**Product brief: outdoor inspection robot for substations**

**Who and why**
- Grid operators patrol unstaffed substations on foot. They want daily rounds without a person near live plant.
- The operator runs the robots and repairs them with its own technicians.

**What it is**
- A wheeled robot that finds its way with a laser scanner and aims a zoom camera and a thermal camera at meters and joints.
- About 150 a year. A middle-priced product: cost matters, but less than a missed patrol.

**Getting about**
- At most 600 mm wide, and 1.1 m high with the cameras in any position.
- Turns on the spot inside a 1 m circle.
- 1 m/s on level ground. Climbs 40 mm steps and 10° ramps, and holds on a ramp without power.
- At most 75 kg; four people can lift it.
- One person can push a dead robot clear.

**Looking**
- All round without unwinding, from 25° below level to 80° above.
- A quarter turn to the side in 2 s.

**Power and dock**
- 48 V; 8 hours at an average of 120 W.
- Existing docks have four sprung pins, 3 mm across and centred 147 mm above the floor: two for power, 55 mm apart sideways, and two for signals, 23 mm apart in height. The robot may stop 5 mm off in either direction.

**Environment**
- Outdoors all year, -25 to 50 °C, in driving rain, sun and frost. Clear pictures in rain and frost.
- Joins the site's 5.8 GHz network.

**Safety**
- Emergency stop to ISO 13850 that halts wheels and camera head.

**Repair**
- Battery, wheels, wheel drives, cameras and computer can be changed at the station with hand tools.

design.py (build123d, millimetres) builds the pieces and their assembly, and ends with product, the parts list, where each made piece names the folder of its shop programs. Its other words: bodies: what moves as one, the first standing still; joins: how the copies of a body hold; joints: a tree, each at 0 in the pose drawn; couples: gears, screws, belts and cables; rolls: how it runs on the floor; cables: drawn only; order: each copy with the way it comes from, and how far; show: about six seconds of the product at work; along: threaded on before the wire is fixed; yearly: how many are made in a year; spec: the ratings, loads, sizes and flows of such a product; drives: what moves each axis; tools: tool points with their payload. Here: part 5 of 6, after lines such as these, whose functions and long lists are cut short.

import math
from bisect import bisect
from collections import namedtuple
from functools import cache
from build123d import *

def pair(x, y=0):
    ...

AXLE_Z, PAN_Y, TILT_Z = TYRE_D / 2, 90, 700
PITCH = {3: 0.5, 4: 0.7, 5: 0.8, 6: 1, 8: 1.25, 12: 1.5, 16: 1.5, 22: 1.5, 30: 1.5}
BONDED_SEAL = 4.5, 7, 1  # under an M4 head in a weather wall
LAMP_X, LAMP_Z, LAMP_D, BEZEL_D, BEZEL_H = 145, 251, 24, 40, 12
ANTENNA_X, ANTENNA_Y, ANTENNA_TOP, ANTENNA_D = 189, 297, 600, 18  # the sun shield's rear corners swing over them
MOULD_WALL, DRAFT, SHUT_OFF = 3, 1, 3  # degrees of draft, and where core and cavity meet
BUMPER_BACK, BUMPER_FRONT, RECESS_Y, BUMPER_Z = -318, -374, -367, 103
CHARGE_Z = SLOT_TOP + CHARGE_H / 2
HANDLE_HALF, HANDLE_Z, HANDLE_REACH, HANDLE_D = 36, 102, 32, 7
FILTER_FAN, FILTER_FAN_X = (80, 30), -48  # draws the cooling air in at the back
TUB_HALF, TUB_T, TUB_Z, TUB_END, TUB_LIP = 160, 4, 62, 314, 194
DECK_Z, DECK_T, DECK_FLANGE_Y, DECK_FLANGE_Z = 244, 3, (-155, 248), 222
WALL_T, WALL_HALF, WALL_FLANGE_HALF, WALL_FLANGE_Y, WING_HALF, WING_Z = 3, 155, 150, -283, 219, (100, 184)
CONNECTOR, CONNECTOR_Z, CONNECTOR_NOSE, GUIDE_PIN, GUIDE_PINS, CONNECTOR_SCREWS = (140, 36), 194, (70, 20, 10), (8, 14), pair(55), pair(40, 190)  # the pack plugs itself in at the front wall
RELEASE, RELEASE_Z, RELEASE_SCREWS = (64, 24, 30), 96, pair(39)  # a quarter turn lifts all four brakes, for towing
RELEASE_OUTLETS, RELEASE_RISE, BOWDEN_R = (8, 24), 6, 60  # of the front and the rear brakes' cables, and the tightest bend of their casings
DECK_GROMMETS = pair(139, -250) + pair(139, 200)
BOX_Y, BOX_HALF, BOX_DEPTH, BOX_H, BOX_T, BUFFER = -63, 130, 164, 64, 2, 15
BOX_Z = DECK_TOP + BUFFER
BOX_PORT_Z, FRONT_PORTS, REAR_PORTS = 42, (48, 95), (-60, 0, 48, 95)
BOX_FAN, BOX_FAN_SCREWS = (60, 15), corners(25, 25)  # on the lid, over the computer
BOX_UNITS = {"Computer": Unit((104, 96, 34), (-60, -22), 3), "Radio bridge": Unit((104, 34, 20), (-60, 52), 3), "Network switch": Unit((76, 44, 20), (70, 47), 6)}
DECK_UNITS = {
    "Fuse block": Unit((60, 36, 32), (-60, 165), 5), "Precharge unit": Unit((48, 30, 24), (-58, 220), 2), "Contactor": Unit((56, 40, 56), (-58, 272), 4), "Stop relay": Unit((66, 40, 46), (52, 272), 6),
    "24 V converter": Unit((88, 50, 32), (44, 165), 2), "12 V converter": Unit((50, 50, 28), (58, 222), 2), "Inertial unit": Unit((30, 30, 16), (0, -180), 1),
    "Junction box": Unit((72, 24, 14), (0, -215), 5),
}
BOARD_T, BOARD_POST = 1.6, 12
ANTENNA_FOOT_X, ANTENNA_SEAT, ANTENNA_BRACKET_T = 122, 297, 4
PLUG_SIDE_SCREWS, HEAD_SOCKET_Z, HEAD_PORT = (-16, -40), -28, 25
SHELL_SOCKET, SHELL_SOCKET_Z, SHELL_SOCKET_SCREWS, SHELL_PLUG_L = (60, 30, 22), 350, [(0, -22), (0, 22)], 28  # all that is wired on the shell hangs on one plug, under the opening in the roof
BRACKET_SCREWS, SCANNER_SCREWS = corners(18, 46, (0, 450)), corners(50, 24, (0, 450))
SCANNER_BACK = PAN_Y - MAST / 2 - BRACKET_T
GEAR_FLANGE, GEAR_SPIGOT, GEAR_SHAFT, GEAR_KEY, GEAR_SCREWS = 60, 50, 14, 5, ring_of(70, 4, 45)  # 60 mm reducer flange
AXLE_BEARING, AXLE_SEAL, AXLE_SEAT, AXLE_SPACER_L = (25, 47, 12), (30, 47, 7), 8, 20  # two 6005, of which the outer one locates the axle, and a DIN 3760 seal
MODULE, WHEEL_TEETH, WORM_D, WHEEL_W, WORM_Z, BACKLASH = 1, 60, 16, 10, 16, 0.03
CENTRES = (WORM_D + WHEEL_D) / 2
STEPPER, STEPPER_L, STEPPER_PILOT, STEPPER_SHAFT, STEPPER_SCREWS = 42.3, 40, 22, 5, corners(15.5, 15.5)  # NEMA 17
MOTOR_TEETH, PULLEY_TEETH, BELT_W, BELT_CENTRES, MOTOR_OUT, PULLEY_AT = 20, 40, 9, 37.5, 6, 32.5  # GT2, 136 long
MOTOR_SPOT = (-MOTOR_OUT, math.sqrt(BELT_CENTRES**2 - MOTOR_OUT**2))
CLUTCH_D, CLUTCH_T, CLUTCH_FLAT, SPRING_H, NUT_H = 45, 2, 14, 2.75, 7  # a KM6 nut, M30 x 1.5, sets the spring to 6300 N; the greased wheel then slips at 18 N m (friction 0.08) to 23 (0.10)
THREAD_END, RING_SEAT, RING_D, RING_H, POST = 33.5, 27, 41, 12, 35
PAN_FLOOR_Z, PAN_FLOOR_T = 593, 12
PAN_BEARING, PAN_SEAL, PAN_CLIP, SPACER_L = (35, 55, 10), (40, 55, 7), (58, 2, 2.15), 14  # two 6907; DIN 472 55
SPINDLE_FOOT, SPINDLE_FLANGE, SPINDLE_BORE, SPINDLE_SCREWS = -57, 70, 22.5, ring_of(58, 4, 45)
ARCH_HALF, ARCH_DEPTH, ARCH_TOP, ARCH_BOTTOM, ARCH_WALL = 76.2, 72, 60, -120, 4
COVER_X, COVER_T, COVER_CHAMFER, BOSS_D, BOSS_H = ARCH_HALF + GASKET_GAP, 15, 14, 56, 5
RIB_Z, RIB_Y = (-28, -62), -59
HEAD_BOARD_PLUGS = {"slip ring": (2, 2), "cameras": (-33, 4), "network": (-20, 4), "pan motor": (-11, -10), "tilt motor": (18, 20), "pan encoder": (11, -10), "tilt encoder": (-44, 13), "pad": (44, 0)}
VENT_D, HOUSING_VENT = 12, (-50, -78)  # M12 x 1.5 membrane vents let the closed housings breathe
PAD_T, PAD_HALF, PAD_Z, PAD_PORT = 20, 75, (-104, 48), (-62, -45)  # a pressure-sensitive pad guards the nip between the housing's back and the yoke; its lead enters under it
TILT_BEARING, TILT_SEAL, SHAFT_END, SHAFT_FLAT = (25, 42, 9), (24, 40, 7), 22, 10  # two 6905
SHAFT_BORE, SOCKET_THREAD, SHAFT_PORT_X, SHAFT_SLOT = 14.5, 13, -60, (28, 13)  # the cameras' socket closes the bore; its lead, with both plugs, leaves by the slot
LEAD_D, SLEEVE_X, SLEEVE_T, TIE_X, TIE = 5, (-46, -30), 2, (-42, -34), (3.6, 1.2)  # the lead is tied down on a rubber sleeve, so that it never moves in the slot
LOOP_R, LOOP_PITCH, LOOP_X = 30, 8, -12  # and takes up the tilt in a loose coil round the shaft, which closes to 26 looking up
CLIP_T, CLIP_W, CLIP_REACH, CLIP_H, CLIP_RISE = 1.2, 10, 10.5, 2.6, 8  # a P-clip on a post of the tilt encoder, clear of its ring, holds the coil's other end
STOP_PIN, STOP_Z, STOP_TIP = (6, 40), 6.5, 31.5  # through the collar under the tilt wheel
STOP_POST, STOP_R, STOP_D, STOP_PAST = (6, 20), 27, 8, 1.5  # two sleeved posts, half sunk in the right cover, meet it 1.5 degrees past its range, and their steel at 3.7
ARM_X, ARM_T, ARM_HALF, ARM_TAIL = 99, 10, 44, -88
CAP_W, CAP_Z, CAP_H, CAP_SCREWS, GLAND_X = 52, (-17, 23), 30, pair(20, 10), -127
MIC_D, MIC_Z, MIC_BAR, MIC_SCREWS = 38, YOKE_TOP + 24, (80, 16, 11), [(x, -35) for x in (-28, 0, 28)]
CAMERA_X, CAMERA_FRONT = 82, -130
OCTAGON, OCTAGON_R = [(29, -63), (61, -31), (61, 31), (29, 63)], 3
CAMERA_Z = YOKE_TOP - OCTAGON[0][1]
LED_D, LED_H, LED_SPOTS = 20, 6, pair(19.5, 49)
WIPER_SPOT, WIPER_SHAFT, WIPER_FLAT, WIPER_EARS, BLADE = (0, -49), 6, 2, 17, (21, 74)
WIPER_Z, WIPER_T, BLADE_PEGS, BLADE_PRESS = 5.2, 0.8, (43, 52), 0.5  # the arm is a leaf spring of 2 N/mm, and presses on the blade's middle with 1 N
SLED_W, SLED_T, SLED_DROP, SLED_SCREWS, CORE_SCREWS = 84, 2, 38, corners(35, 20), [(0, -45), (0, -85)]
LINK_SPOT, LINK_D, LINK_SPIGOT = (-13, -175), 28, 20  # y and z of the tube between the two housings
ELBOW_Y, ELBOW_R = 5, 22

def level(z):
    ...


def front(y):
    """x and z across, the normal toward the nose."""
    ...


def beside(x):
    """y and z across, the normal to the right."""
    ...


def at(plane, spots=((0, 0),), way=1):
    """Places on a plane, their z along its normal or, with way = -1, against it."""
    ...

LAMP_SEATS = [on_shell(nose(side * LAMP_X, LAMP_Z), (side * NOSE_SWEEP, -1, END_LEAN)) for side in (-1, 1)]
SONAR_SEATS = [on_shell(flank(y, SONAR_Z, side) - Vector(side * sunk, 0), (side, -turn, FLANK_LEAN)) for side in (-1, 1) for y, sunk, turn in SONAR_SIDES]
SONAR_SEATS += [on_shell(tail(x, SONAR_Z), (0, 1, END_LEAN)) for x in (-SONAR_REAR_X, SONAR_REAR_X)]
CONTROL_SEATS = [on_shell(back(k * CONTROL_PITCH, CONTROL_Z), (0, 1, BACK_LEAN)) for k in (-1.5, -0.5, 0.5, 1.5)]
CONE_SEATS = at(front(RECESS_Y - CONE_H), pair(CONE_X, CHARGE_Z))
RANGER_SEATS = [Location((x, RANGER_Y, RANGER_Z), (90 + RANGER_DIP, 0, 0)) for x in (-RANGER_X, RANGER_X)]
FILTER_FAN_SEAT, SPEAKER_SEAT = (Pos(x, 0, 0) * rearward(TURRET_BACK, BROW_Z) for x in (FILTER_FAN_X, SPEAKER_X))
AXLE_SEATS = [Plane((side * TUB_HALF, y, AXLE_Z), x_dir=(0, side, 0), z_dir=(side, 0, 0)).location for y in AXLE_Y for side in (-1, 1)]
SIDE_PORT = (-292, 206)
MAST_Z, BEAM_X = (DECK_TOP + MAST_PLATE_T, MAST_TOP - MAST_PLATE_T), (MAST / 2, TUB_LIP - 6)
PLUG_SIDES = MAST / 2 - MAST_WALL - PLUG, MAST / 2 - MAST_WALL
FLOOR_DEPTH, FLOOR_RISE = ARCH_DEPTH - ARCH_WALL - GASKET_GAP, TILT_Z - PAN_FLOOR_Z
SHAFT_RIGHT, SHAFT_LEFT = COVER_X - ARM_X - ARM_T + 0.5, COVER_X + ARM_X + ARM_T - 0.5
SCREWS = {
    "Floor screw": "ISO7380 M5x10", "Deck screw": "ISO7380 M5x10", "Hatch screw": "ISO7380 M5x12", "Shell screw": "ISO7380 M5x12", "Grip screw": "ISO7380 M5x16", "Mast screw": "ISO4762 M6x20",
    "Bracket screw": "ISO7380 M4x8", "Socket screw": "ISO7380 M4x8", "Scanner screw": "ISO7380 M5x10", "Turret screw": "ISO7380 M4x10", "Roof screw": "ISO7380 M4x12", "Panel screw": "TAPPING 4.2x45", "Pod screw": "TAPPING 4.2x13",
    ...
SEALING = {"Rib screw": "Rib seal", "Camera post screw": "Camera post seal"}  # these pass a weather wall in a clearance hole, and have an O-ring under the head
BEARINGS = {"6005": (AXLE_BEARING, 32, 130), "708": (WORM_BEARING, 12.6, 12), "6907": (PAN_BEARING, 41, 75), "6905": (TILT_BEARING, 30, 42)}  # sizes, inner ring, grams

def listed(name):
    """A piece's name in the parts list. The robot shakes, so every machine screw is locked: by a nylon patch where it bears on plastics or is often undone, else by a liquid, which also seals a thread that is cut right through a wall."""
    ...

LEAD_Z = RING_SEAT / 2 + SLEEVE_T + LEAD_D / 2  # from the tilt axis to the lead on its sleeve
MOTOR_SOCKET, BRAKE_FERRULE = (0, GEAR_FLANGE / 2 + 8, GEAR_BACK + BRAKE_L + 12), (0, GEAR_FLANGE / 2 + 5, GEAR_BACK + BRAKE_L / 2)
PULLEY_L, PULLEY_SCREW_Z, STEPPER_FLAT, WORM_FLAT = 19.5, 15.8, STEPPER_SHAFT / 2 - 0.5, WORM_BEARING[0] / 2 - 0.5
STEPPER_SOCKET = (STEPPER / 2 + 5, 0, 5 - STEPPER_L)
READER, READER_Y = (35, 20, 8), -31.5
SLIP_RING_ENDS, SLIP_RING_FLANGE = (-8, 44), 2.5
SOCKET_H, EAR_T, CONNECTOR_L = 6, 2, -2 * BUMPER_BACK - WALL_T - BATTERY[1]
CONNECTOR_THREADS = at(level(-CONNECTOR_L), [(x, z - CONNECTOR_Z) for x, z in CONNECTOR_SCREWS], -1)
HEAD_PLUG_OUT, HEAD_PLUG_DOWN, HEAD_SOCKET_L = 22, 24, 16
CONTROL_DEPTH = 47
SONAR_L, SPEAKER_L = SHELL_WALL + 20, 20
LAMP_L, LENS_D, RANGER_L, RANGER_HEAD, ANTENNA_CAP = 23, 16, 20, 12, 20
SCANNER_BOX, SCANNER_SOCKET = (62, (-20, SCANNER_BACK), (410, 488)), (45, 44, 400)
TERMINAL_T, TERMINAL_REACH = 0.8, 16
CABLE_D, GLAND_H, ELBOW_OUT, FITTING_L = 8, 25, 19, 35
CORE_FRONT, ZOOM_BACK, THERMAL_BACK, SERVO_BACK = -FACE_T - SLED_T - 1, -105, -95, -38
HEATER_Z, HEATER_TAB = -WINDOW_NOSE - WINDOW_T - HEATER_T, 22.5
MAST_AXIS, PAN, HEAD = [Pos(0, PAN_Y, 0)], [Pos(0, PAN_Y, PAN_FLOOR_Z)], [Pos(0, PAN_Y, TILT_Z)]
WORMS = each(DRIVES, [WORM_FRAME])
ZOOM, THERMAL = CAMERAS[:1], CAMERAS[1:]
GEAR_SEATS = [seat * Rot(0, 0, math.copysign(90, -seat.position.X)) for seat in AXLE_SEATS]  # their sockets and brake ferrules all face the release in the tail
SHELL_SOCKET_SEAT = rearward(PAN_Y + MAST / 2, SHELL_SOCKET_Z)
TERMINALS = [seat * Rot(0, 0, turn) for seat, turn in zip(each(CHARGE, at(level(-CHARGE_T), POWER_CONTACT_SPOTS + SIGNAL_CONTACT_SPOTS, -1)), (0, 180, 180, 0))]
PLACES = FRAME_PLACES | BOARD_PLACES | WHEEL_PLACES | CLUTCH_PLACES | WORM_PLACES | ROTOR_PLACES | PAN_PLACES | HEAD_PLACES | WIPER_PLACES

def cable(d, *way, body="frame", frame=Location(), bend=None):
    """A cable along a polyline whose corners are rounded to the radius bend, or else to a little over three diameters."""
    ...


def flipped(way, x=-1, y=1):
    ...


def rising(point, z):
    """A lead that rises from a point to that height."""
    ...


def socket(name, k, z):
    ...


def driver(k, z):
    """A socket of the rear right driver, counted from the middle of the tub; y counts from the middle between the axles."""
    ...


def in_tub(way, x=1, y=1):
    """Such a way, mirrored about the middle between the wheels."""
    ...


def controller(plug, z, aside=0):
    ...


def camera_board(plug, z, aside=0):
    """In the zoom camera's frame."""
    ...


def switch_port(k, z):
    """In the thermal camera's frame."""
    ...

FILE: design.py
def through_link(d, lane, start, end):
    """From a way in the zoom housing to one in the thermal housing, in one lane of the link tube."""
    y, z = LINK_SPOT[0] + lane[0], LINK_SPOT[1] + lane[1]
    return cable(d, *start, (44, y, z), *((2 * CAMERA_X + p[0], *p[1:]) for p in [(-44, y, z), *end[::-1]]), **IN_ZOOM)


def head_board(plug, y):
    """In the pan housing's frame."""
    x, z = -HEAD_BOARD_PLUGS[plug][0], sum(RIB_Z) / 2 + HEAD_BOARD_PLUGS[plug][1]
    return [(x, RIB_Y + BOARD_POST + BOARD_T, z), (x, y, z)]


def service_loop():
    """From the cameras' socket out of the slot and under both ties, then one and three quarter turns round the tilt shaft, and down through the clip."""
    dive = SHAFT_PORT_X - 11
    out_of_slot = [(COVER_X - SHAFT_LEFT + HEAD_SOCKET_L, 0, 0), (dive, 0, 0), (dive + LEAD_Z, 0, -LEAD_Z), (LOOP_X, 0, -LEAD_Z)]
    round_shaft = [(LOOP_X + k * LOOP_PITCH / 4, y * LOOP_R, z * LOOP_R) for k, (y, z) in enumerate([(1, 1), (-1, 1), (-1, -1), (1, -1), (1, 1)])]
    rise = (LOOP_X, LOOP_R + 2, -10)
    tied = cable(LEAD_D, *out_of_slot, rise, round_shaft[0], bend=18, **IN_HEAD)["through"][:-1]
    coil = cable(LEAD_D, rise, *round_shaft, (CLIP_X, CLIP_Y, LOOP_R), (CLIP_X, CLIP_Y, FORK_Z), bend=LOOP_R - 4, **IN_HOUSING)
    turning = [["head", *place] for _, *place in coil["through"][1:4]]
    return coil | {"through": tied + turning + coil["through"][4:]}


def behind(seat, depth, run, aside=0):
    """A lead that leaves the back of a fitting."""
    return [tuple((seat * Pos(aside, 0, -z)).position) for z in (depth, depth + run)]


def plugged(x, rise, run):
    """A lead that leaves the back of the shell's plug."""
    y = SHELL_SOCKET_SEAT.position.Y + SHELL_SOCKET[2] + SHELL_PLUG_L
    return [(x, y + more, SHELL_SOCKET_Z + rise) for more in (0, run)]


def socketed(side, rise, run):
    """A lead that leaves that side of its socket."""
    return [(side * (SHELL_SOCKET[0] / 2 + more), SHELL_SOCKET_SEAT.position.Y + 8, SHELL_SOCKET_Z + rise) for more in (0, run)]


def charge_lead(k, d, *way):
    barrel = [tuple((TERMINALS[k] * Pos(x, 0, 2.6)).position) for x in (TERMINAL_REACH, TERMINAL_REACH + 8.3)]
    return cable(d, *barrel, *way, (*way[-1][:2], CONNECTOR_Z - CONNECTOR[1] / 2))


def deck_grommet(k, dx, dy, *heights):
    return [(DECK_GROMMETS[k][0] + dx, DECK_GROMMETS[k][1] + dy, z) for z in heights]


def release_cable(side, rear):
    """One flat S to the brake at that corner; the front ones first run straight on between the rear motors and the drivers."""
    (x, y, z), lane, reach = FERRULES[rear], RELEASE_OUTLETS[rear], 13 if rear else 20
    way = [(lane, RELEASE_Y, RELEASE_Z + RELEASE_RISE), (lane, RELEASE_Y - reach if rear else y + 3 * reach, RELEASE_Z + RELEASE_RISE), (x, y + reach, z), (x, y, z)]
    return cable(4, *flipped(way, side), bend=BOWDEN_R)


PORT_Z = BOX_Z + BOX_PORT_Z
LANE_Z, CONNECTOR_Y, RELEASE_Y = PORT_Z + 13, BUMPER_BACK + WALL_T + CONNECTOR_L / 2, -BUMPER_BACK - RELEASE[2]
MOTOR_ENDS, FERRULES = ([tuple((seat * Pos(point)).position) for seat in GEAR_SEATS[1::2]] for point in (MOTOR_SOCKET, BRAKE_FERRULE))  # on the right, front and rear
SLIP_RING_Z = [PAN_FLOOR_Z + SPINDLE_FOOT + z for z in SLIP_RING_ENDS]
HEAD_PLUG_X, HEAD_PLUG_Z = PLUG_SIDES[0] - HEAD_PLUG_OUT, MAST_Z[1] + HEAD_SOCKET_Z
GLAND_TOP, ELBOW_X = CAP_Z[1] + GLAND_H, -CAMERA_X - OCTAGON[1][0] - ELBOW_OUT - ELBOW_R
FITTING_Z = CAMERA_Z + ELBOW_Y - ELBOW_R - FITTING_L
IN_HOUSING, IN_HEAD, IN_ZOOM = {"body": "pan housing", "frame": HEAD[0]}, {"body": "head", "frame": HEAD[0]}, {"body": "head", "frame": ZOOM[0]}
DRIVER_BUS = driver(4, 121) + flipped(driver(4, 121), 1, -1)[::-1]
BUS_LINK, POWER_LINK = (driver(k, z) + flipped(driver(k, z))[::-1] for k, z in ((3, 136), (0, 120)))
MOTOR_STARTS = [[(x, y, z), (x, y + 24, z)] for x, y, z in MOTOR_ENDS]
MOTOR_LEADS = [[*MOTOR_STARTS[0], *in_tub(driver(1, 125), 1, -1)[::-1]], [*MOTOR_STARTS[1], (13, 257, 130), (13, 150, 130), (48, 100, 125), *in_tub(driver(1, 125))[::-1]]]
HEAD_WAYS = [[(dx, 32 + dx, PORT_Z), (HEAD_PLUG_X + dx, 38 + dx, PORT_Z), (HEAD_PLUG_X + dx, PAN_Y, PORT_Z + 10), (HEAD_PLUG_X + dx, PAN_Y, HEAD_PLUG_Z - HEAD_PLUG_DOWN)] for dx in (-3, 3)]

SUPPLY_CABLES = [
    cable(7, (-CONNECTOR[0] / 2, CONNECTOR_Y, CONNECTOR_Z), (-125, CONNECTOR_Y, CONNECTOR_Z), (-125, 100, CONNECTOR_Z), *deck_grommet(2, 4, 2, CONNECTOR_Z, 318), *socket("Fuse block", 0, 318)[::-1]),  # battery
    cable(9, *behind(CONTROL_SEATS[0], CONTROL_DEPTH, 22), *plugged(-20, -3, 22)[::-1]),  # main switch, there and back
    cable(9, *socketed(-1, 0, 42), *socket("Fuse block", 1, 317)[::-1]),
    cable(7, *socket("Fuse block", 2, 333), *socket("Contactor", 1, 333)[::-1]),
    cable(4, *socket("Precharge unit", 0, 322), *socket("Contactor", 2, 322)[::-1]),  # both poles and the coil
    cable(7, *socket("Contactor", 0, 333), *deck_grommet(2, -4, -2, 333, 175), (-135, 125, 130), *in_tub(driver(2, 123), -1)[::-1]),
    cable(7, *in_tub(DRIVER_BUS, -1)),
    *(cable(7, *in_tub(POWER_LINK, 1, y)) for y in (-1, 1)),
    *(cable(7, *flipped(way, x)) for way in MOTOR_LEADS for x in (-1, 1)),  # phases, brake and encoder
    cable(4, *socket("Fuse block", 4, 298), *socket("24 V converter", 0, 298)[::-1]),
    cable(4, *socket("Fuse block", 3, 305), *socket("12 V converter", 0, 305)[::-1]),
    cable(4, *socket("24 V converter", 1, 301), (89, 120, PORT_Z), (89, 11, PORT_Z), (76, -12, LANE_Z), *controller("24 V", LANE_Z)[::-1]),
    cable(4, *socket("12 V converter", 1, PORT_Z + 5), (97.5, 110, PORT_Z + 5), (97.5, 11, PORT_Z + 5), (92, -12, LANE_Z), *controller("12 V", LANE_Z)[::-1]),
    charge_lead(0, 2.6, (-3.2, -300, CHARGE_Z)),
    charge_lead(1, 2.6, (3.2, -304, CHARGE_Z)),
    charge_lead(2, 1.5, (-22, -336, 138), (-3, -328, 141), (-3, -294, 141)),
    charge_lead(3, 1.5, (22, -336, 158), (0, -328, 154), (0, -306, 154)),
    cable(2.5, *behind(PLACES["Box fan"][0] * Pos(BOX_FAN[0] / 2, 20, 8) * Rot(0, -90, 0), 0, 26), (-2, 40, 332), (-2, 40, PORT_Z + 5), (-2, 5, PORT_Z + 5), (30, -20, 321), *controller("fans", 321, -4)[::-1]),
    cable(2.5, *behind(FILTER_FAN_SEAT, FILTER_FAN[1], 14), (-30, 170, 420), (66, 160, 380), (66, 120, 322), (48, 60, PORT_Z + 7), (48, 40, PORT_Z + 6), (48, 8, PORT_Z + 6), (52, -3, 316), (60, -20, 313), *controller("fans", 313, 4)[::-1]),
]
STOP_CABLES = [
    cable(3, *socket("Stop relay", 0, 316), *socket("Precharge unit", 1, 316)[::-1]),
    cable(3, *socket("Stop relay", 1, 324), *socket("Contactor", 3, 324)[::-1]),  # mirror contact
    cable(4, *behind(CONTROL_SEATS[1], CONTROL_DEPTH, 22), *plugged(-6, 6, 22)[::-1]),
    cable(3, *behind(CONTROL_SEATS[2], CONTROL_DEPTH, 22), *plugged(3, 6, 22)[::-1]),
    cable(4, *socketed(1, -10, 16), (46, 170, 326), *socket("Stop relay", 2, 326)[::-1]),
    cable(3, *socketed(1, -4, 26), (56, 170, 331), *socket("Stop relay", 3, 331)[::-1]),
    cable(3, (RELEASE[0] / 2, RELEASE_Y + 10, RELEASE_Z), (70, RELEASE_Y + 10, RELEASE_Z), (139, 255, 110), (139, 245, 170), *deck_grommet(3, 0, 0, 200, 324), *socket("Stop relay", 4, 324)[::-1]),
    cable(4, *socket("Stop relay", 5, 316), (92.7, 110, 316), (92.7, 70, PORT_Z + 5), (92.7, 11, PORT_Z + 5), (84, -12, LANE_Z), *controller("stop", LANE_Z)[::-1]),
    *(release_cable(side, rear) for side in (-1, 1) for rear in (False, True)),  # Bowden cables
]
SIGNAL_CABLES = [
    cable(4, *controller("drives", PORT_Z), (93, -165, PORT_Z), *deck_grommet(1, 0, 5, 295, 200), (139, -110, 150), (135, -90, 125), *in_tub(driver(2, 116), 1, -1)[::-1]),
    cable(4, *in_tub(DRIVER_BUS)),
    *(cable(4, *in_tub(BUS_LINK, 1, y)) for y in (-1, 1)),
    cable(3, *controller("battery", PORT_Z), (99, -135, PORT_Z), (99, -165, PORT_Z), *deck_grommet(1, 5, 0, 300, CONNECTOR_Z), (130, CONNECTOR_Y, CONNECTOR_Z), (CONNECTOR[0] / 2, CONNECTOR_Y, CONNECTOR_Z)),
    cable(4, *socket("Computer", 2, 318), *controller("computer", 318)[::-1]),
    cable(3.5, *socket("Computer", 1, 318), (-20, -55, 318), *socket("Network switch", 1, 318)[::-1]),
    cable(2.5, *socket("Computer", 0, 318), (-66, -20, 318), (-60, 11, 310), (-60, 40, 310), (-66, 100, 335), (-60, 145, 410), (40, 180, 440), *behind(SPEAKER_SEAT, MOULD_WALL + SPEAKER_L, 14)[::-1]),
    cable(3.5, *socket("Radio bridge", 2, 311), (10, -3, 311), (50, -3, 311), *socket("Network switch", 2, 311)[::-1]),
    cable(3, *controller("switch", 302), *socket("Network switch", 5, 302)[::-1]),
    cable(4, SCANNER_SOCKET, (*SCANNER_SOCKET[:2], 306), (45, 6, 306), *socket("Network switch", 3, 303)[::-1]),
    cable(3.5, *socket("Network switch", 4, 301.5), (51, 9, 300), (51, 50, 300), (56, 84, 300), (56, 112, 345), *socketed(1, 3, 26)[::-1]),
    cable(3.5, *behind(CONTROL_SEATS[3], CONTROL_DEPTH, 22), *plugged(11, 6, 30)[::-1]),
    cable(4, *socket("Radio bridge", 0, 303), (-64, 10, 303), (-64, 38, 303), (-170, 135, 303), (-180, 200, 266), *rising((-ANTENNA_X, ANTENNA_Y, ANTENNA_SEAT - 16), 266)[::-1]),
    cable(4, *socket("Radio bridge", 1, 303), (-56, 14, 302), (-56, 42, 300), (0, 44, 288), (115, 44, 288), (150, 52, 303), (178, 135, 299), (184, 200, 266), *rising((ANTENNA_X, ANTENNA_Y, ANTENNA_SEAT - 16), 266)[::-1]),
    cable(4, *controller("head", PORT_Z), (-3, -42, PORT_Z), *HEAD_WAYS[0]),
    cable(4, *socket("Network switch", 0, PORT_Z), (3, -16, PORT_Z), *HEAD_WAYS[1]),
    cable(4, (PLUG_SIDES[0] + HEAD_SOCKET_L, PAN_Y, HEAD_PLUG_Z), *rising((0, PAN_Y, HEAD_PLUG_Z), SLIP_RING_Z[0])),
    cable(3, *controller("inertial", PORT_Z), (44, -139, PORT_Z), (44, -160, PORT_Z), *socket("Inertial unit", 0, 292)[::-1]),
    cable(4, *controller("nose", PORT_Z), (52, -139, PORT_Z), (52, -170, PORT_Z), *socket("Junction box", 2, 296)[::-1]),
]
NOSE_WAYS = [  # on the right: nose sonar and drop ranger
    [*socket("Junction box", 3, 285), *deck_grommet(1, -5, 0, 285, 175), (120, -296, 160), (6, -296, 151), (6, -328, 151), (40, -332, 148), *behind(CONE_SEATS[1], SONAR_L, 20)[::-1]],
    [*socket("Junction box", 4, 281), *deck_grommet(1, 0, -5, 281, 222), (139, *SIDE_PORT), *behind(RANGER_SEATS[1], RANGER_L, 44)[::-1]],
]
LAMP_WAY = [*plugged(25, 10, 14), (118, 194, 352), (195, 146, 322), (198, -120, 296), (180, -230, 272), *behind(LAMP_SEATS[1], LAMP_L - BEZEL_H, 36)[::-1]]
FLANK_LINK = [*behind(SONAR_SEATS[2], SONAR_L, 22, 4), *behind(SONAR_SEATS[3], SONAR_L, 22, -4)[::-1]]
TAIL_LINK = [*behind(SONAR_SEATS[3], SONAR_L, 22, 4), (212, 320, 260), *behind(SONAR_SEATS[5], SONAR_L, 10.5, -4)[::-1]]
SENSOR_CABLES = [
    *(cable(3, *flipped(way, x)) for way in NOSE_WAYS for x in (-1, 1)),
    cable(3, *controller("tail", LANE_Z), (100, -12, LANE_Z), (101, 11, PORT_Z), (101, 30, PORT_Z), (106, 60, PORT_Z), (106, 90, 330), (80, 110, 360), *socketed(1, 10, 44)[::-1]),
    # tied to the shell: the chain of six sonars, and the lamps' leads
    cable(3, *plugged(18, 0, 22), (120, 200, 345), (200, 150, 318), (205, -120, 300), *behind(SONAR_SEATS[2], SONAR_L, 30, -4)[::-1]),
    *(cable(3, *flipped(way, x)) for way in (FLANK_LINK, TAIL_LINK) for x in (-1, 1)),
    cable(3, *behind(SONAR_SEATS[5], SONAR_L, 10.5, 4), *behind(SONAR_SEATS[4], SONAR_L, 10.5, -4)[::-1]),
    *(cable(2.5, *flipped(LAMP_WAY, x)) for x in (-1, 1)),
]
SPLIT_X = -48  # in the zoom housing the loop's jacket ends, and its power and network leads go on to their plugs
ELBOW_WAYS = [[(SPLIT_X, ELBOW_Y, CAMERA_FRONT + dz), (x, ELBOW_Y, CAMERA_FRONT + dz)] for x, dz in ((-30, -1.9), (-15, 1.9))]
CLIP_X, CLIP_Y, CLIP_Z = (HEAD[0].inverse() * PLACES["Lead clip"][0] * Pos(CLIP_REACH, 0, LEAD_D / 2 + CLIP_T)).position
FORK_Z = CLIP_Z - CLIP_W / 2 - 2
HEATER_WAY = [(0, -HEATER_TAB, HEATER_Z), (0, -HEATER_TAB, CORE_FRONT - 7), (30, -HEATER_TAB, CORE_FRONT - 7)]

HEAD_CABLES = [
    cable(5, (0, 0, SLIP_RING_Z[1] - TILT_Z), *head_board("slip ring", 0)[::-1], **IN_HOUSING),
    cable(3, *head_board("pan motor", 0), (8, CENTRES + MOTOR_OUT - STEPPER_SOCKET[0], -54), **IN_HOUSING),
    cable(3, *head_board("tilt motor", -33), (-40, -20, -34), (-40, 44, -28), (-40, 44, 8), (COVER_X - WORM_Z - MOTOR_SPOT[1] - STEPPER_SOCKET[0], 44, 8), **IN_HOUSING),
    cable(2.5, *head_board("pan encoder", -26), (-11, -26, POST + READER[2] - FLOOR_RISE), **IN_HOUSING),
    cable(2.5, *head_board("tilt encoder", -26), (38, -26, -READER[0] / 2), **IN_HOUSING),
    cable(2.5, *head_board("pad", -33), (PAD_PORT[0], -33, PAD_PORT[1]), (PAD_PORT[0], ARCH_DEPTH, PAD_PORT[1]), **IN_HOUSING),
    service_loop(),
    *(cable(3, (CLIP_X + aside, CLIP_Y, FORK_Z), *head_board(plug, CLIP_Y)[::-1], **IN_HOUSING) for plug, aside in (("cameras", 1.5), ("network", -1.5))),
    cable(CABLE_D - 0.4, (GLAND_X, 0, GLAND_TOP - 8), (GLAND_X, 0, GLAND_TOP + 21), (ELBOW_X, 0, FITTING_Z - 21), *((x, 0, CAMERA_Z + ELBOW_Y) for x in (ELBOW_X, SPLIT_X - CAMERA_X)), **IN_HEAD),
    cable(4, *ELBOW_WAYS[0], *camera_board("head", -165)[::-1], **IN_ZOOM),
    through_link(3, (4, 0), [*ELBOW_WAYS[1], (10, -6, LINK_SPOT[1] + 4)], switch_port(0, LINK_SPOT[1])),  # Ethernet
    through_link(3, (1.5, 4), rising((14, -11, ZOOM_BACK), LINK_SPOT[1] + 4), switch_port(1, LINK_SPOT[1] + 4)),
    cable(3, *switch_port(3, THERMAL_BACK - 30), (14, 0, THERMAL_BACK - 15), (14, 0, THERMAL_BACK), body="head", frame=THERMAL[0]),
    cable(2.5, *camera_board("zoom", ZOOM_BACK), **IN_ZOOM),
    through_link(2.5, (1.5, -4), camera_board("thermal", LINK_SPOT[1] - 4, -2), switch_port(2, LINK_SPOT[1] - 4)),
    through_link(2.5, (-2.2, 4), camera_board("thermal", LINK_SPOT[1] + 4, 2), rising((-14, -15, THERMAL_BACK), LINK_SPOT[1] + 4)),
    *(cable(2.5, *camera_board("lamps", -190, x / 10), (x, y, -140), (x, y, -LED_H), **IN_ZOOM) for x, y in LED_SPOTS),
    cable(3, *camera_board("wiper", -185), (9, WIPER_SPOT[1], -130), (9, WIPER_SPOT[1], SERVO_BACK), **IN_ZOOM),
    cable(1.5, *HEATER_WAY, (30, -HEATER_TAB, -150), *camera_board("heaters", -190, -2)[::-1], **IN_ZOOM),
    through_link(1.5, (-2.5, -4), camera_board("heaters", LINK_SPOT[1] - 4, 2), flipped([*HEATER_WAY, (30, -HEATER_TAB, LINK_SPOT[1] - 4)])),
    cable(2, (0, -16, ZOOM_BACK), (0, -16, LINK_SPOT[1]), (CAMERA_X, -16, LINK_SPOT[1]), (CAMERA_X, MIC_Z - CAMERA_Z, LINK_SPOT[1]), (CAMERA_X, MIC_Z - CAMERA_Z, CAMERA_FRONT + ARM_HALF - 8), **IN_ZOOM),
]


# ================================================================ parts list
WHITE, BLACK = "#f1f3f5 paint", "black paint"
SHEET, BAR, PROFILE, STAINLESS = "aluminium 5052-H32", "aluminium 6061-T6", "aluminium 6063-T6", "stainless steel 303"
FOLDERS = {"Front gasket": "camera_gasket"}
MADE = [
    ("ASA", WHITE, ["Body shell", "Nose panel", "Turret front", "Turret back", "Grip"]),
    ("PA12", WHITE, ["Lamp bezel", "Left pod", "Right pod", "Microphone holder"]),
    ("acetal (POM)", "white plastic", ["Charging plate"]),
    ("acetal (POM)", "black plastic", ["Window ring"]),
    ("copper", "#2b2d31 nickel", ["Power contact", "Signal contact"]),
    (SHEET, BLACK, ["Tub", "Front wall", "Rear wall", "Drive hatch"]),
    (SHEET, WHITE, ["Sun shield", "Tail door"]),
    (SHEET, "aluminium", ["Deck", "Battery tray", "Electronics tray", "Electronics lid", "Antenna bracket", "Scanner bracket", "Camera sled", "Motor plate"]),
    (BAR, "aluminium", ["Mast foot", "Mast beam", "Mast tube", "Mast head", "Mast plug", "Axle housing", "Inner rim", "Outer rim", "Worm carrier", "Outer spacer"]),
    (BAR, "#16181f anodised", ["Pan base", "Pan hub", "Link tube"]),
    (BAR, WHITE, ["Pan floor", "Left cover", "Right cover", "Left arm", "Right arm", "Yoke plate", "Cable cap", "Zoom face", "Thermal face", "Camera back"]),
    (PROFILE, WHITE, ["Pan housing", "Zoom housing", "Thermal housing"]),
    ("steel C45", "zinc steel", ["Stub axle"]),
    (STAINLESS, "stainless steel", ["Pan spindle", "Tilt shaft", "Inner spacer", "Axle spacer"]),
    ("stainless steel 304", "stainless steel", ["Clutch plate"]),
    ("stainless spring steel 301", "stainless steel", ["Wiper arm"]),
    ("rubber EPDM", "#c9cdd1 rubber", ["Side gasket", "Floor gasket", "Front gasket"]),
    ("foam", "#c9cdd1 rubber", ["Back gasket"]),
    ("FR4", "green", ["Head board", "Camera board", "Controller board"]),
]


def threads(d, seats, length, male=False, pitch=None):
    """Threads that run from each seat against its z."""
    return [{"male": male, "d": d, "pitch": pitch or PITCH[d], "from": list(seat.position), "to": list((seat * Pos(0, 0, -length)).position)} for seat in seats]


def bought(name, material, finish, grams, threads=(), **more):
    return {"bought": name, "material": material, "finish": finish, "grams": grams, **({"threads": threads} if threads else {}), **more}


def rubber(name, grams, threads=(), **more):
    return bought(name, "rubber", "black rubber", grams, threads, **more)


def clip(name, grams):
    return bought(name, "spring steel", "blackened spring steel", grams, flexible=True)


def sealing_screw(name):
    """The screw and its O-ring, which are sold as one."""
    length = int(SCREWS[name].split("x")[1])
    unit = f"countersunk sealing screw M3 x {length}, A2, with a nitrile O-ring under its head"
    shank = threads(3, at(level(-2)), length - 2, True)
    return {listed(name): bought(unit, "stainless steel", "stainless steel", round(0.15 + 0.047 * length, 1), shank), SEALING[name]: rubber(unit, 0.01)}


def bearing(number, share):
    (bore, d, width), _, grams = BEARINGS[number]
    kind = f"angular contact ball bearing {number}, greased" if number == "708" else f"ball bearing {number}-2RS"
    return {"bought": f"BEARING {number}"} if number == "6005" else bought(f"{kind}, {bore} x {d} x {width}", "bearing steel", "steel", share * grams)


GEAR_MOTOR = "flat brushless planetary gear motor 48 V 150 W, 3000 rpm, 30:1, IP65, with encoder and 0.5 N m spring brake with cable release"
BRAKE_RELEASE, BOARD_PILLAR = "quarter-turn detented release for four brake cables, with an opening contact, IP65", "brass pillar M3 x 12, tapped through"
STEPPER_MOTOR = "NEMA stepper motor 17, 42 x 40, D shaft 5, 0.42 N m, 1.5 A"
WIPER_SERVO = "wiper servo gear motor 24 V 3 W, 0.35 N m, with potentiometer"
SCANNER, LAMP, ANTENNA = "outdoor laser scanner 24 V 12 W, 190 degrees, 80 m", "LED marker lamp 12 V 1 W, M16", "5.8 GHz collinear antenna, N plug"
STOP_BUTTON, HEAD_LAMP, ELBOW_GLAND = "emergency stop mushroom button 22 mm, IP67, two opening contacts", "LED spot lamp 12 V 1 W, 20 mm", "elbow cable gland M16 x 1.5, IP68"
SHELL_WAYS = "two power ways of 60 V 40 A, twelve signal ways and Ethernet, keyed, IP65"
ORIGIN, PANEL_THREAD, LONG_POST = at(Plane.XY), threads(22, at(Plane.XY), 16, True), "male-female hexagon standoff M4 x 35 + 8, 7 across flats, brass"
BOUGHT = {
    **{listed(name): {"bought": size, "finish": "blackened steel" if name in ("Turret screw", "Charging plate screw", "Cover screw") else "stainless steel"} for name, size in SCREWS.items()},
    **sealing_screw("Rib screw"), **sealing_screw("Camera post screw"),
    "Carrier seal": bought("bonded seal M4, {} x {} x {}, stainless steel with a nitrile lip".format(*BONDED_SEAL), "stainless steel", "stainless steel", 0.15),
    "Roof washer": rubber("sealing washer M4, 10 x 2, EPDM on stainless steel", 0.5),
    **{name: {"bought": "CLINCH M5"} for name in ("Tub nut", "Wall nut", "Deck nut", "Battery nut")}, "Mast nut": {"bought": "CLINCH M6"},
    **{name: {"bought": "CLINCH M4"} for name in ("Unit nut", "Post nut", "Flange nut", "Tray nut", "Bracket nut", "Battery tray nut", "Lid nut")}, "Door insert": {"bought": "INSERT M4x4"},
    "Head dowel": {"bought": "ISO2338 6x16"}, "Cover dowel": {"bought": "ISO2338 4x12"}, "Scanner dowel": {"bought": "ISO2338 4x12"}, "Carrier dowel": {"bought": "ISO2338 4x16"},
    **{name: bought("hardened dowel pin {} m6 x {}, steel, ISO 8734".format(*size), "hardened steel, 60 HRC", "ground steel", grams) for name, size, grams in (("Stop pin", STOP_PIN, 8.9), ("Stop post", STOP_POST, 4.4))},
    "Window seal": {"bought": "ORING 57x1.5"}, "Wiper seal": {"bought": "ORING 5.7x1.5"}, "Spindle seal": {"bought": "ORING 67x1.5"},
    **{f"{axis} bearing {side} ring": bearing(number, share) for axis, number in (("Axle", "6005"), ("Worm", "708"), ("Pan", "6907"), ("Tilt", "6905")) for side, share in (("inner", 0.4), ("outer", 0.6))},
    **{f"{axis} seal": rubber("rotary shaft seal {} x {} x {}, type A, nbr".format(*size), grams) for axis, size, grams in (("Axle", AXLE_SEAL, 15), ("Pan", PAN_SEAL, 17), ("Tilt", TILT_SEAL, 12))},
    **{f"{sheet} grommet": rubber(f"push-in rubber grommet 25 x 19 for a {panel} mm panel", 3, flexible=True) for sheet, panel in (("Tub", TUB_T), ("Deck", DECK_T), ("Wall", WALL_T), ("Box", BOX_T))},
    **{name: bought(LONG_POST, "brass", "brass", 12, threads(4, ORIGIN, 8, True) + threads(4, at(level(POST)), 10)) for name in ("Charging plate post", "Reader post")},
    **{name: bought("hex lock nut M16x1.5, 19 across flats, 2.8 high", "brass", "nickel", 3, threads(16, at(level(2.8)), 2.8)) for name in ("Lamp nut", "Antenna nut", "Elbow nut")},
    **{name: bought("sealed ultrasonic sensor 12 V 0.2 W, 40 kHz, RS-485", "PBT", "#3a3d42 plastic", 14) for name in ("Sonar", "Front sonar")},
    "Panel nut": bought("hex lock nut M22x1.5, 26 across flats, 3 high", "brass", "nickel", 5, threads(22, at(level(3)), 3)),
    **{name: bought(BOARD_PILLAR, "brass", "brass", 2, threads(3, at(level(BOARD_POST)), BOARD_POST)) for name in ("Board post", "Camera post")},
    **{name: bought("membrane vent M12 x 1.5, IP68", "PA6", "white plastic", 2, threads(VENT_D, ORIGIN, 6, True)) for name in ("Camera vent", "Housing vent")},
    **{name: bought(f"self-adhesive EPDM foam tape 15 x 10, {length} long", "foam", "black rubber", length / 45) for name, length in (("Nose seal", 790), ("Tail seal", 640))},
    "Worm": bought("worm shaft, module 1, one start, right-handed, 8 mm journals, case-hardened and ground, run in PAO worm grease", "hardened steel, 58 HRC", "ground steel", 66),
    "Worm wheel": bought("throated worm wheel, module 1, 60 teeth, bore 30, CuSn12Ni bronze, run in PAO worm grease", "phosphor bronze", "bronze", 191),
    "Worm shim": bought("shim ring DIN 988 8 x 14 x 0.2", "steel", "steel", 0.2),
    "Axle circlip": clip("shaft circlip DIN 471 25 x 1.2, groove 23.9 x 1.3", 1.8),
    "Housing circlip": clip("bore circlip DIN 472 47 x 1.75, groove 49.5 x 1.85", 6.5),
    "Pan circlip": clip("bore circlip DIN 472 55 x 2, groove 58 x 2.15", 9),
    "Wave washer": clip("wave spring washer 36 x 41 for a 42 mm bearing, 100 N", 1),
    "Disc spring": bought("torque limiter disc spring 45 x 30.5 x 2.5, 3.2 high free, 14000 N/mm", "spring steel", "blackened spring steel", 17),
    "Clutch nut": bought("self-locking shaft nut KM6, M30 x 1.5", "steel", "zinc steel", 43, threads(30, at(level(NUT_H)), NUT_H)),
    "Shaft washer": bought("penny washer M6, 30 x 1.5", "stainless steel", "stainless steel", 8),
    "Wiper washer": bought("large washer ISO7093 M3, 9 x 0.8", "stainless steel", "stainless steel", 0.4),
    "Shell washer": bought("large washer ISO7093 M5, 15 x 1", "stainless steel", "stainless steel", 1.2),
    **{name: bought("aluminium spacer M4, 8 x 8", "aluminium", "aluminium", 0.8) for name in ("Shield spacer", "Clip spacer")},
    "Back spacer": bought("aluminium spacer M3, 6 x 2", "aluminium", "aluminium", 0.1),
    "Outlet louvre": bought("louvred vent for a 66 x 36 slot, with insect mesh", "ASA", "white plastic", 14),
    "Filter fan": bought("filter fan 12 V 2.4 W, 25 m3/h, IP54, for an 80 x 80 cut-out", "ASA", "white plastic", 130),
    "Box fan": bought("axial fan 60 x 60 x 15, 12 V 1.6 W, 28 m3/h", "PBT", "black plastic", 41),
    "Axle key": bought("feather key DIN 6885 A 5 x 5 x 20", "steel C45", "steel", 3.7),
    "Axle plug": bought("ribbed plug for a 20 mm bore", "LDPE", "black plastic", 1.5, flexible=True),
    "Box mount": rubber("rubber buffer mount 15 x 15 M4, stud 10 mm and tapped hole", 7.6, threads(4, ORIGIN, 10, True) + threads(4, at(level(BUFFER)), 5)),
    "Roof dam": bought("self-adhesive closed-cell EPDM foam tape 8 x 10, 770 long, its ends glued together", "foam", "black rubber", 9),
    **{f"{side} seam seal": bought("self-adhesive closed-cell EPDM foam strip 3 x 1.5, 170 long", "foam", "black rubber", 0.15) for side in ("Left", "Right")},
    "Foot seal": bought("self-adhesive EPDM foam tape 6 x 3, 510 long", "foam", "black rubber", 1.5),
    "Antenna sleeve": rubber("EPDM hose 18 x 2.5, 51 long", 9),
    "Lead sleeve": rubber("EPDM hose 26 x 2, 16 long", 3.4),
    "Lead tie": bought("cable tie 3.6 x 200, nylon, 180 N", "PA66", "black plastic", 0.96, flexible=True),
    "Lead clip": bought("nylon P-clip 5 mm, 10 wide, M4, black", "PA6", "black plastic", 0.6, flexible=True),
    "Lead bush": rubber("rubber cable bush for a 4 mm hole", 0.2),
    "Stop buffer": rubber("rubber buffer sleeve 8 x 10 for a 6 mm pin, 90 Shore A", 0.3),
    "Tilt pad": rubber("self-adhesive pressure-sensitive safety pad, 150 wide and 20 thick, bent to the housing, IP67, -25 to 50 C, with an opening contact", 200),
    "Tow handle": bought("bow handle, 72 between M4 holes", "stainless steel", WHITE, 37, threads(4, at(Plane.XY, pair(HANDLE_HALF), -1), 12)),
    "Ring terminal": bought("bare crimp ring lug M4, 2.5 mm2", "copper", "tin", 1),
    "Tyre": bought("foam-filled tyre 2.50-4, 220 x 65", "rubber", "black rubber", 1000),
    "Gear motor": bought(GEAR_MOTOR, "aluminium", BLACK, 1900, threads(5, at(level(-TUB_T), GEAR_SCREWS), 12)), "Gear motor shaft": bought(GEAR_MOTOR, "steel", "ground steel", 70),
    "Motor driver": bought("sealed brushless servo driver 48 V 10 A peak, IP65, CAN, with brake output and safe torque off", "aluminium", BLACK, 220),
    "Brake release": bought(BRAKE_RELEASE, "aluminium", BLACK, 100), "Brake release lever": bought(BRAKE_RELEASE, "PA6", "red plastic", 9),
    "Battery": bought("insulated slide-in LiFePO4 battery pack 48 V 25 Ah, IP65, with 80 W heater, protection, thermistor, fuse and CAN", "steel", "#2f4f7f paint", 12500),
    "Battery connector": bought("floating blind-mate battery connector 60 V 50 A, four power and six signal ways, with guide pins", "PBT", "black plastic", 150, threads(4, CONNECTOR_THREADS, 9)),
    "Fuse block": bought("fuse block 58 V, main 25 A and branches 20, 5 and 3 A", "PA6", "black plastic", 90),
    "Precharge unit": bought("precharge unit 48 V, 47 ohm, own draw 0.5 W, with coil output 24 V 3 A by relay contact, and coil suppressor", "PBT", "black plastic", 45),
    "Contactor": bought("DC contactor 48 V 50 A with mirror contact, 24 V coil 2 W", "PBT", "grey plastic", 190),
    "Stop relay": bought("two-channel safety relay 24 V 1.5 W, three 6 A contacts, monitored reset", "PA6", "#e0b020 plastic", 130),
    "24 V converter": bought("isolated DC converter 48 V to 24 V 6 A", "aluminium", "aluminium", 230),
    "12 V converter": bought("isolated DC converter 48 V to 12 V 3 A", "aluminium", "aluminium", 110),
    "Inertial unit": bought("inertial measurement unit 12 V 0.3 W, RS-485", "aluminium", "#c8641e paint", 25),
    "Junction box": bought("sensor junction box, 4 ports", "PBT", "black plastic", 40),
    "Computer": bought("fanless industrial computer 24 V 20 W, -40 to 75 C", "aluminium", "#44484e paint", 520),
    "Radio bridge": bought("5.8 GHz radio bridge, PoE 24 V 5 W, -40 to 75 C", "aluminium", "aluminium", 110),
    "Network switch": bought("five-port PoE network switch 24 V 2 W, -40 to 75 C", "steel", BLACK, 100),
    "Laser scanner": bought(SCANNER, "aluminium", "#d5d8dc paint", 1500, threads(5, at(front(SCANNER_BACK), SCANNER_SCREWS, -1), 10)), "Scanner window": bought(SCANNER, "PC", "#0b0c14 plastic", 200),
    "Drop ranger": bought("laser distance sensor 12 V 0.5 W, plain 16 mm barrel, RS-485", "stainless steel", "stainless steel", 35),
    "Lamp": bought(LAMP, "aluminium", "#6d7873 paint", 14, threads(16, ORIGIN, LAMP_L, True)), "Lamp lens": bought(LAMP, "PC", "white plastic", 1),
    "Speaker": bought("waterproof speaker 50 mm, 8 ohm 3 W", "steel", "black plastic", 45),
    "Main switch": bought("rotary main switch 22 mm, 60 V 32 A", "PA6", "black plastic", 60, PANEL_THREAD),
    "Stop button": bought(STOP_BUTTON, "PA6", "#e0b020 plastic", 45, PANEL_THREAD), "Stop button head": bought(STOP_BUTTON, "PA6", "red plastic", 14),
    "Reset button": bought("push button 22 mm, IP67, one closing contact", "PA6", "blue plastic", 35, PANEL_THREAD),
    "Service socket": bought("RJ45 panel socket 22 mm with cap, IP67", "PA6", "black plastic", 25, PANEL_THREAD),
    "Antenna socket": bought("N bulkhead socket, 16 mm thread", "brass", "nickel", 35, threads(16, ORIGIN, 10, True) + threads(16, at(level(14)), 11, True)),
    "Antenna": bought(ANTENNA, "glass fibre", "#14161f paint", 105, threads(16, at(level(15)), 12)), "Antenna cap": bought(ANTENNA, "aluminium", "aluminium", 8),
    "Slip ring": bought("capsule slip ring 22 mm, 18 ways of 2 A, for Ethernet", "PC", "black plastic", 40),
    **{name: bought("push-pull panel socket M16 x 1.5, ten ways of 3 A, IP67", "brass", "nickel", 14, threads(16, ORIGIN, 11, True)) for name in ("Head socket", "Camera socket")},
    "Camera plug": bought("angled push-pull plug, ten ways of 3 A, keyed, with a lockable swivel outlet and a gland for 8 mm cable, IP67", "brass", "#16181c nickel", 40),
    "Head plug": bought("angled push-pull plug, ten ways of 3 A, keyed, with a lockable swivel outlet, IP67", "brass", "nickel", 30),
    "Shell socket": bought(f"surface socket, {SHELL_WAYS}", "PBT", "black plastic", 45), "Shell plug": bought(f"latching plug, {SHELL_WAYS}", "PBT", "black plastic", 45),
    "Stepper motor": bought(STEPPER_MOTOR, "laminated steel", BLACK, 275, threads(3, at(Plane.XY, STEPPER_SCREWS), 4.5)), "Stepper shaft": bought(STEPPER_MOTOR, STAINLESS, "ground steel", 9),
    "Worm pulley": bought("timing pulley GT2, 40 teeth, 9 mm belt, bore 8", "aluminium 6061", "aluminium", 19, threads(3, at(beside(10), [(0, PULLEY_SCREW_Z)]), 6)),
    "Motor pulley": bought("timing pulley GT2, 20 teeth, 9 mm belt, bore 5", "aluminium 6061", "aluminium", 7, threads(3, at(beside(8.5), [(0, PULLEY_SCREW_Z)]), 6)),
    "Belt": rubber("timing belt GT2, 9 wide, endless, 136 long, 68 teeth", 1.6, flexible=True),
    "Encoder ring": bought("magnetic encoder ring 41 mm, bore 27", "aluminium", "#33363b paint", 28, threads(3, at(beside(RING_D / 2), [(0, RING_H - 3)]), 7)),
    "Encoder reader": bought("absolute encoder read head 3.3 V 0.1 W, 14 bit", "PBT", "black plastic", 9),
    "Cable elbow": bought(ELBOW_GLAND, "PA6", "white plastic", 16, threads(16, ORIGIN, 7, True)), "Elbow gland": bought(ELBOW_GLAND, "PA6", "black plastic", 11),
    "Microphone": bought("waterproof electret microphone 10 x 7", "aluminium", "#55595f paint", 1),
    "Quartz window": bought("stepped quartz window 60 x 6.2, anti-reflection coated", "glass", "#141826 glass", 34),
    "Germanium window": bought("stepped germanium window 60 x 6.2, hard-coated", "germanium glass", "#12141f glass", 81),
    "Window heater": bought("self-regulating PTC ring heater 24 V 6 W with thermostat and thermal fuse", "polyimide", "black plastic", 2),
    "Zoom camera": bought("1080p 30x network zoom camera block 12 V 6 W, with microphone input", "aluminium", "#0b0c14 paint", 300, threads(3, at(front(-SLED_DROP), CORE_SCREWS), 6)),
    "Thermal camera": bought("network thermal camera core 320 x 240, 12 V 3 W", "aluminium", "#0b0c14 paint", 240, threads(3, at(front(-SLED_DROP), CORE_SCREWS), 6)),
    "Camera switch": bought("board-level Ethernet switch, three ports, 12 V 1 W", "FR4", "green", 25),
    "Head lamp": bought(HEAD_LAMP, "aluminium", "chrome", 4), "Head lamp emitter": bought(HEAD_LAMP, "silicone", "#d9d070 plastic", 0.3),
    "Wiper servo": bought(WIPER_SERVO, "aluminium", BLACK, 26), "Wiper shaft": bought(WIPER_SERVO, STAINLESS, "stainless steel", 5, threads(3, at(level(WIPER_Z + WIPER_T - 0.1)), 7.9)),
    "Wiper blade": bought("silicone wiper blade on a steel spine, 53 long", "silicone", "grey rubber", 1, flexible=True),
}
PIECES = {name: {"folder": FOLDERS.get(name, name.lower().replace(" ", "_")), "material": material, "finish": finish} for material, finish, names in MADE for name in names} | BOUGHT
PIECES["Wiper arm"]["flexible"] = True


# ================================================================ joins, joints and order of assembly
def copies(*names, k=1, of=1):
    """The copies of these pieces, or the k-th of so many equal shares of each."""
    return [f"{listed(name)}-{i + 1}" for name in names for i in range(len(PLACES[name])) if i * of // len(PLACES[name]) == k - 1]


def joined(how, pieces, *seats):
    """The copies of a piece, shared out evenly among the copies that carry them."""
    small, large = copies(pieces), copies(*seats)
    return [[copy, large[i * len(large) // len(small)], how] for i, copy in enumerate(small)]


def z_of(place):
    return [round(c, 4) + 0 for c in Plane(place).z_dir]


def hinge(name, on, moves, place, axis=None, **more):
    return {"name": name, "type": "hinge", "on": on, "moves": moves, "at": list(place.position), "axis": axis or z_of(place), **more}


def first(*names, **share):
    return [{"put": copies(*names, **share)}]


def put(things, way, travel):
    return [{"put": things if isinstance(things, list) else [f"@{things}"], "from": list(way), "travel": travel}]


def fit(*names, way=1, travel=40, **share):
    """Steps that bring copies in along their own z; further names are the other parts of the same unit."""
    ways = {}
    for unit in zip(*(copies(name, **share) for name in names)):
        place = PLACES[names[0]][int(unit[0].rsplit("-", 1)[1]) - 1]
        ways.setdefault(tuple(way * c for c in z_of(place)), []).extend(unit)
    return [step for direction, things in ways.items() for step in put(things, direction, travel)]


def group(name, *steps):
    return [{"group": name, "steps": [step for some in steps for step in some]}]


def bearing_rings(axis):
    return f"{axis} bearing outer ring", f"{axis} bearing inner ring"


LEFT, RIGHT, FORE, AFT, ABOVE, BELOW = (-1, 0, 0), (1, 0, 0), (0, -1, 0), (0, 1, 0), (0, 0, 1), (0, 0, -1)
WHEELS, AXES = ["front left wheel", "front right wheel", "rear left wheel", "rear right wheel"], ["pan", "tilt"]


def wheel_steps(k):
    one, out = {"k": k, "of": 4}, z_of(AXLE_SEATS[k - 1])
    return [
        *group(f"axle {k}", first("Axle housing", **one), fit(*bearing_rings("Axle"), way=-1, travel=60, k=2 * k, of=8), fit("Housing circlip", way=-1, travel=50, **one), fit("Axle seal", way=-1, **one),
               fit("Stub axle", travel=70, **one), fit("Axle spacer", way=-1, travel=50, **one), fit(*bearing_rings("Axle"), way=-1, k=2 * k - 1, of=8), fit("Axle circlip", way=-1, **one)),
        *group(f"motor {k}", first("Gear motor", "Gear motor shaft", **one), put(copies("Axle key", **one), Plane(AXLE_SEATS[k - 1]).x_dir, 40)),
        {"put": [f"@motor {k}"], "path": [[-36 * c for c in out], [0, 0, 200]]},
        *put(f"axle {k}", out, 60), *fit("Axle screw", travel=100, **one), *fit("Axle plug", **one),
    ]


def clutch_steps(k):
    one = {"k": k, "of": 2}
    return [step for name in ("Worm wheel", "Clutch plate", "Disc spring", "Clutch nut", "Encoder ring") for step in fit(name, travel=190, **one)] + fit("Ring screw", travel=80, **one)


def drive_steps(k):
    one = {"k": k, "of": 2}
    return [
        *group(f"worm {k}", first("Worm", **one), fit(*bearing_rings("Worm"), way=-1, k=2 * k - 1, of=4), fit("Worm shim", **one), fit(*bearing_rings("Worm"), k=2 * k, of=4)),
        *group(f"belt {k}", first("Worm pulley", **one), put(copies("Motor pulley", **one), z_of(WORMS[k - 1]), 30), [{"put": copies("Belt", **one), "in_place": "wound"}]),  # the endless belt is laid over both pulleys
        *group(f"drive {k}", first("Worm carrier", **one), put(f"worm {k}", z_of(WORMS[k - 1]), 70), fit("Motor plate", **one), fit("Plate screw", **one),
               fit("Stepper motor", "Stepper shaft", way=-1, travel=70, **one), fit("Stepper screw", **one), put(f"belt {k}", z_of(WORMS[k - 1]), 40), fit("Pulley screw", **one), fit("Pinion screw", **one)),
        *put(f"drive {k}", AFT, 70), *fit("Carrier dowel", way=-1, **one), *fit("Carrier seal", **one), *fit("Carrier screw", **one), *fit("Reader post", **one), *fit("Encoder reader", **one), *fit("Reader screw", **one),
    ]


def camera_steps(k, kind, pane, card, extras=()):
    one = {"k": k, "of": 2}
    return [
        *group(f"{kind} sled", first("Camera sled", **one), put(copies(f"{kind} camera"), ABOVE, 80), fit("Core screw", **one)),
        *group(f"{kind} front", first(f"{kind} face"), *(fit(name, way=-1, **share) for name, share in (("Window seal", one), (pane, {}), ("Window heater", one), ("Window ring", one))),
               extras, put(f"{kind} sled", AFT, 60), fit("Sled screw", travel=110, **one)),
        *group(f"{kind} back", first("Camera back", **one), fit("Camera vent", **one), fit("Camera post", **one), fit("Camera post screw", "Camera post seal", **one), fit(card), fit("Camera board screw", **one)),
        *group(f"{kind} camera", first(f"{kind} housing"), fit("Front gasket", **one), put(f"{kind} front", FORE, 120), fit("Face screw", **one)),
    ]


# In service the battery slides out behind the tail door, the wheels come off through their arches, and a hand reaches the fuses through the back of the turret.
# With head, turret, scanner and antennas off, ten screws and one plug free the shell, which lifts away with its grips and all that is wired on it.
ORDER = [
    *first("Tub"), *fit("Tub nut", travel=12), *fit("Mast nut", travel=12), *fit("Tub grommet"),
    *(step for k in (1, 2, 3, 4) for step in wheel_steps(k)),
    *group("drive hatch", first("Drive hatch"), fit("Motor driver"), fit("Driver screw")),
    *put("drive hatch", BELOW, 50), *fit("Hatch screw"),
    *group("charging plate", first("Charging plate"), fit("Power contact"), fit("Signal contact"), fit("Ring terminal"), fit("Contact screw")),
    *group("nose", first("Nose panel"), fit("Front sonar", way=-1, travel=60)),
    *group("front wall", first("Front wall"), fit("Wall nut", k=1, of=2), fit("Post nut"), fit("Wall grommet"), fit("Battery connector"), fit("Connector screw"), fit("Tow handle"), fit("Handle screw"),
           fit("Charging plate post"), put("nose", FORE, 70), put(copies("Left pod", "Right pod"), FORE, 70), fit("Panel screw", travel=60), fit("Pod screw"), fit("Drop ranger"),
           put("charging plate", FORE, 40), fit("Charging plate screw")),
    *group("rear wall", first("Rear wall"), fit("Wall nut", k=2, of=2), fit("Flange nut", travel=10), fit("Battery nut"), fit("Brake release", "Brake release lever", travel=60), fit("Release screw")),
    *put("front wall", FORE, 60), *put("rear wall", AFT, 60), *fit("Floor screw"),
    *fit("Inner rim", way=-1, travel=70), *fit("Tyre", travel=70), *fit("Outer rim"), *fit("Wheel bolt"),
    *group("electronics", first("Electronics tray"), fit("Tray nut"), fit("Box grommet"), fit("Board post", k=1, of=2, travel=70), fit("Post screw"), fit("Controller board", travel=70), fit("Board screw", k=1, of=2, travel=70),
           put(copies(*BOX_UNITS), ABOVE, 70), fit("Tray screw", travel=70)),
    *group("lid", first("Electronics lid"), fit("Lid nut"), fit("Box fan"), fit("Fan screw")),
    *group("antenna feet", first("Antenna bracket"), fit("Antenna socket"), fit("Antenna nut")),
    *group("battery tray", first("Battery tray"), fit("Battery tray nut")),
    *group("deck", first("Deck"), fit("Deck nut"), fit("Unit nut"), fit("Deck grommet"), put("battery tray", BELOW, 40), fit("Battery tray screw"),
           put(copies(*DECK_UNITS), ABOVE, 70), fit("Unit screw", travel=70), fit("Box mount")),
    *put("deck", ABOVE, 110), *fit("Deck screw", travel=80), *put("antenna feet", ABOVE, 70), *fit("Antenna screw", travel=70),
    *group("mast", first("Mast tube"), put(copies("Mast beam", k=1, of=2), RIGHT, 20), put(copies("Mast beam", k=2, of=2), LEFT, 20), fit("Mast foot", way=-1),
           fit("Scanner dowel"), fit("Shell socket"), fit("Socket screw")),
    *put("mast", ABOVE, 100), *fit("Mast screw", travel=60), *put("electronics", ABOVE, 300), *put("lid", ABOVE, 300), *fit("Lid screw"),
    *group("shell", first("Body shell"), fit("Roof dam"), fit("Door insert"), fit("Lamp bezel"), fit("Lamp", "Lamp lens"), fit("Lamp nut"), fit("Sonar", way=-1), fit("Outlet louvre"), put(copies("Nose seal", "Tail seal"), BELOW, 160),
           *(put([grip], -Plane(place).y_dir, 60) for grip, place in zip(copies("Grip"), PLACES["Grip"])),
           fit("Main switch", travel=60), fit("Stop button", "Stop button head", travel=60), fit("Reset button", travel=60), fit("Service socket", travel=60), fit("Panel nut", travel=60)),
    {"put": ["@shell"], "path": [[0, 7, 50], [0, 4, 50], [0, 0, 350]]}, *fit("Shell washer"), *fit("Shell screw"), *fit("Grip screw"), *fit("Shell plug", travel=20), *fit("Antenna", "Antenna cap", travel=80), *fit("Antenna sleeve", travel=370),
    *group("pan hub", first("Pan hub"), fit(*bearing_rings("Pan"), way=-1, travel=60, k=2, of=2), fit("Outer spacer", way=-1), fit("Inner spacer", way=-1, k=1, of=2),
           fit(*bearing_rings("Pan"), way=-1, k=1, of=2), fit("Pan circlip", way=-1), fit("Pan seal", way=-1)),
    *group("head board", first("Head board"), fit("Board post", way=-1, k=2, of=2), fit("Board screw", k=2, of=2)),
    *group("housing", first("Pan housing"), put("head board", RIGHT, 160), fit("Rib screw", "Rib seal"), put(copies("Tilt pad"), AFT, 40)),
    *group("tilt shaft", first("Tilt shaft"), clutch_steps(2), fit("Stop pin"), fit("Lead sleeve", travel=90), fit("Camera socket"), [{"put": copies("Lead tie"), "in_place": "tied"}],
           fit(*bearing_rings("Tilt"), k=1, of=2), fit(*bearing_rings("Tilt"), way=-1, k=2, of=2)),
    *group("right cover", first("Right cover"), fit("Stop post"), fit("Stop buffer"), put("tilt shaft", LEFT, 60), drive_steps(2), fit("Clip spacer"), fit("Lead clip"), fit("Clip screw")),
    *group("left cover", first("Left cover"), fit("Wave washer", way=-1)),
    *group("spindle", first("Pan spindle"), fit("Spindle seal", way=-1)),
    *group("mast head", first("Mast head"), fit("Head dowel"), fit("Mast plug", way=-1), fit("Plug screw"), fit("Head socket")),
    *camera_steps(1, "Zoom", "Quartz window", "Camera board", [*fit("Head lamp", "Head lamp emitter"), *fit("Wiper seal", way=-1, travel=120), *fit("Wiper servo", "Wiper shaft", way=-1, travel=120), *fit("Servo screw", travel=110)]),
    *camera_steps(2, "Thermal", "Germanium window", "Camera switch"),
    *group("wiper", first("Wiper arm"), fit("Wiper blade", way=-1)),
    *group("cameras", [{"put": ["@Zoom camera"]}], fit("Link tube"), fit("Lead bush"), put("Thermal camera", RIGHT, 40), put(copies("Yoke plate"), BELOW, 40), fit("Yoke screw"),
           put(copies("Microphone holder"), FORE, 120), fit("Holder screw"), fit("Microphone", travel=100), fit("Cable elbow", "Elbow gland"), fit("Elbow nut", travel=10),  # with the loop in it, whose two small plugs pass the hole and the nut
           fit("Back gasket", way=-1), fit("Back spacer", way=-1), put("Zoom back", AFT, 50), put("Thermal back", AFT, 50), fit("Back screw"),
           put("wiper", FORE, 20), fit("Wiper washer"), fit("Wiper screw"), fit("Shield spacer"), fit("Sun shield", travel=80), fit("Shield screw")),
    *group("head", first("Pan floor"), fit("Cover dowel"), put("pan hub", BELOW, 40), fit("Hub screw"), put("spindle", BELOW, 110), fit("Inner spacer", k=2, of=2, travel=60),
           clutch_steps(1), drive_steps(1), fit("Slip ring", way=-1, travel=60), fit("Slip ring screw"), fit("Floor gasket", k=1, of=2), fit("Floor gasket", way=-1, k=2, of=2), put("housing", LEFT, 170), fit("Housing screw"),
           fit("Side gasket", way=-1, k=1, of=2), fit("Side gasket", k=2, of=2), put("right cover", RIGHT, 200), put("left cover", LEFT, 60), fit("Cover screw"), fit("Tilt seal", way=-1), fit("Housing vent"),
           put(copies("Pan base"), BELOW, 60), fit("Spindle screw"), fit("Foot seal", way=-1),  # the tape is wrapped round the foot, not slid on
           put("mast head", BELOW, 30), fit("Head bolt", travel=70), put(copies("Left arm"), LEFT, 30), put(copies("Right arm"), RIGHT, 30), fit("Shaft washer"), fit("Shaft screw"),
           put("cameras", ABOVE, 60), fit("Arm screw"), fit("Pinch screw"), fit("Camera plug", travel=20), put(copies("Cable cap"), LEFT, 40), fit("Cap screw")),
    *put("head", ABOVE, 80), *fit("Mast top screw"),

    *group("scanner bracket", first("Scanner bracket"), fit("Bracket nut")),
    *put("scanner bracket", FORE, 200), *fit("Bracket screw", travel=200), *put(copies("Laser scanner", "Scanner window"), FORE, 200), *fit("Scanner screw"), *fit("Head plug"),
    *group("turret back", first("Turret back"), fit("Filter fan"), fit("Speaker", way=-1)),
    {"put": ["@turret back"], "path": [[0, 10, 0.4], [0, 90, 10], [0, 60, 60], [0, 0, 100]]}, *fit("Roof washer"), *fit("Roof screw"),
    *group("turret front", first("Turret front"), put(copies("Left seam seal", "Right seam seal"), AFT, 20)), *put("turret front", FORE, 260), *fit("Turret screw", travel=120),
    *fit("Battery", travel=660), *fit("Battery screw", travel=60), *fit("Tail door"), *fit("Door screw"),
]

product = {
    "name": "Substation inspection robot",
    "yearly": 150,
    "pieces": PIECES,
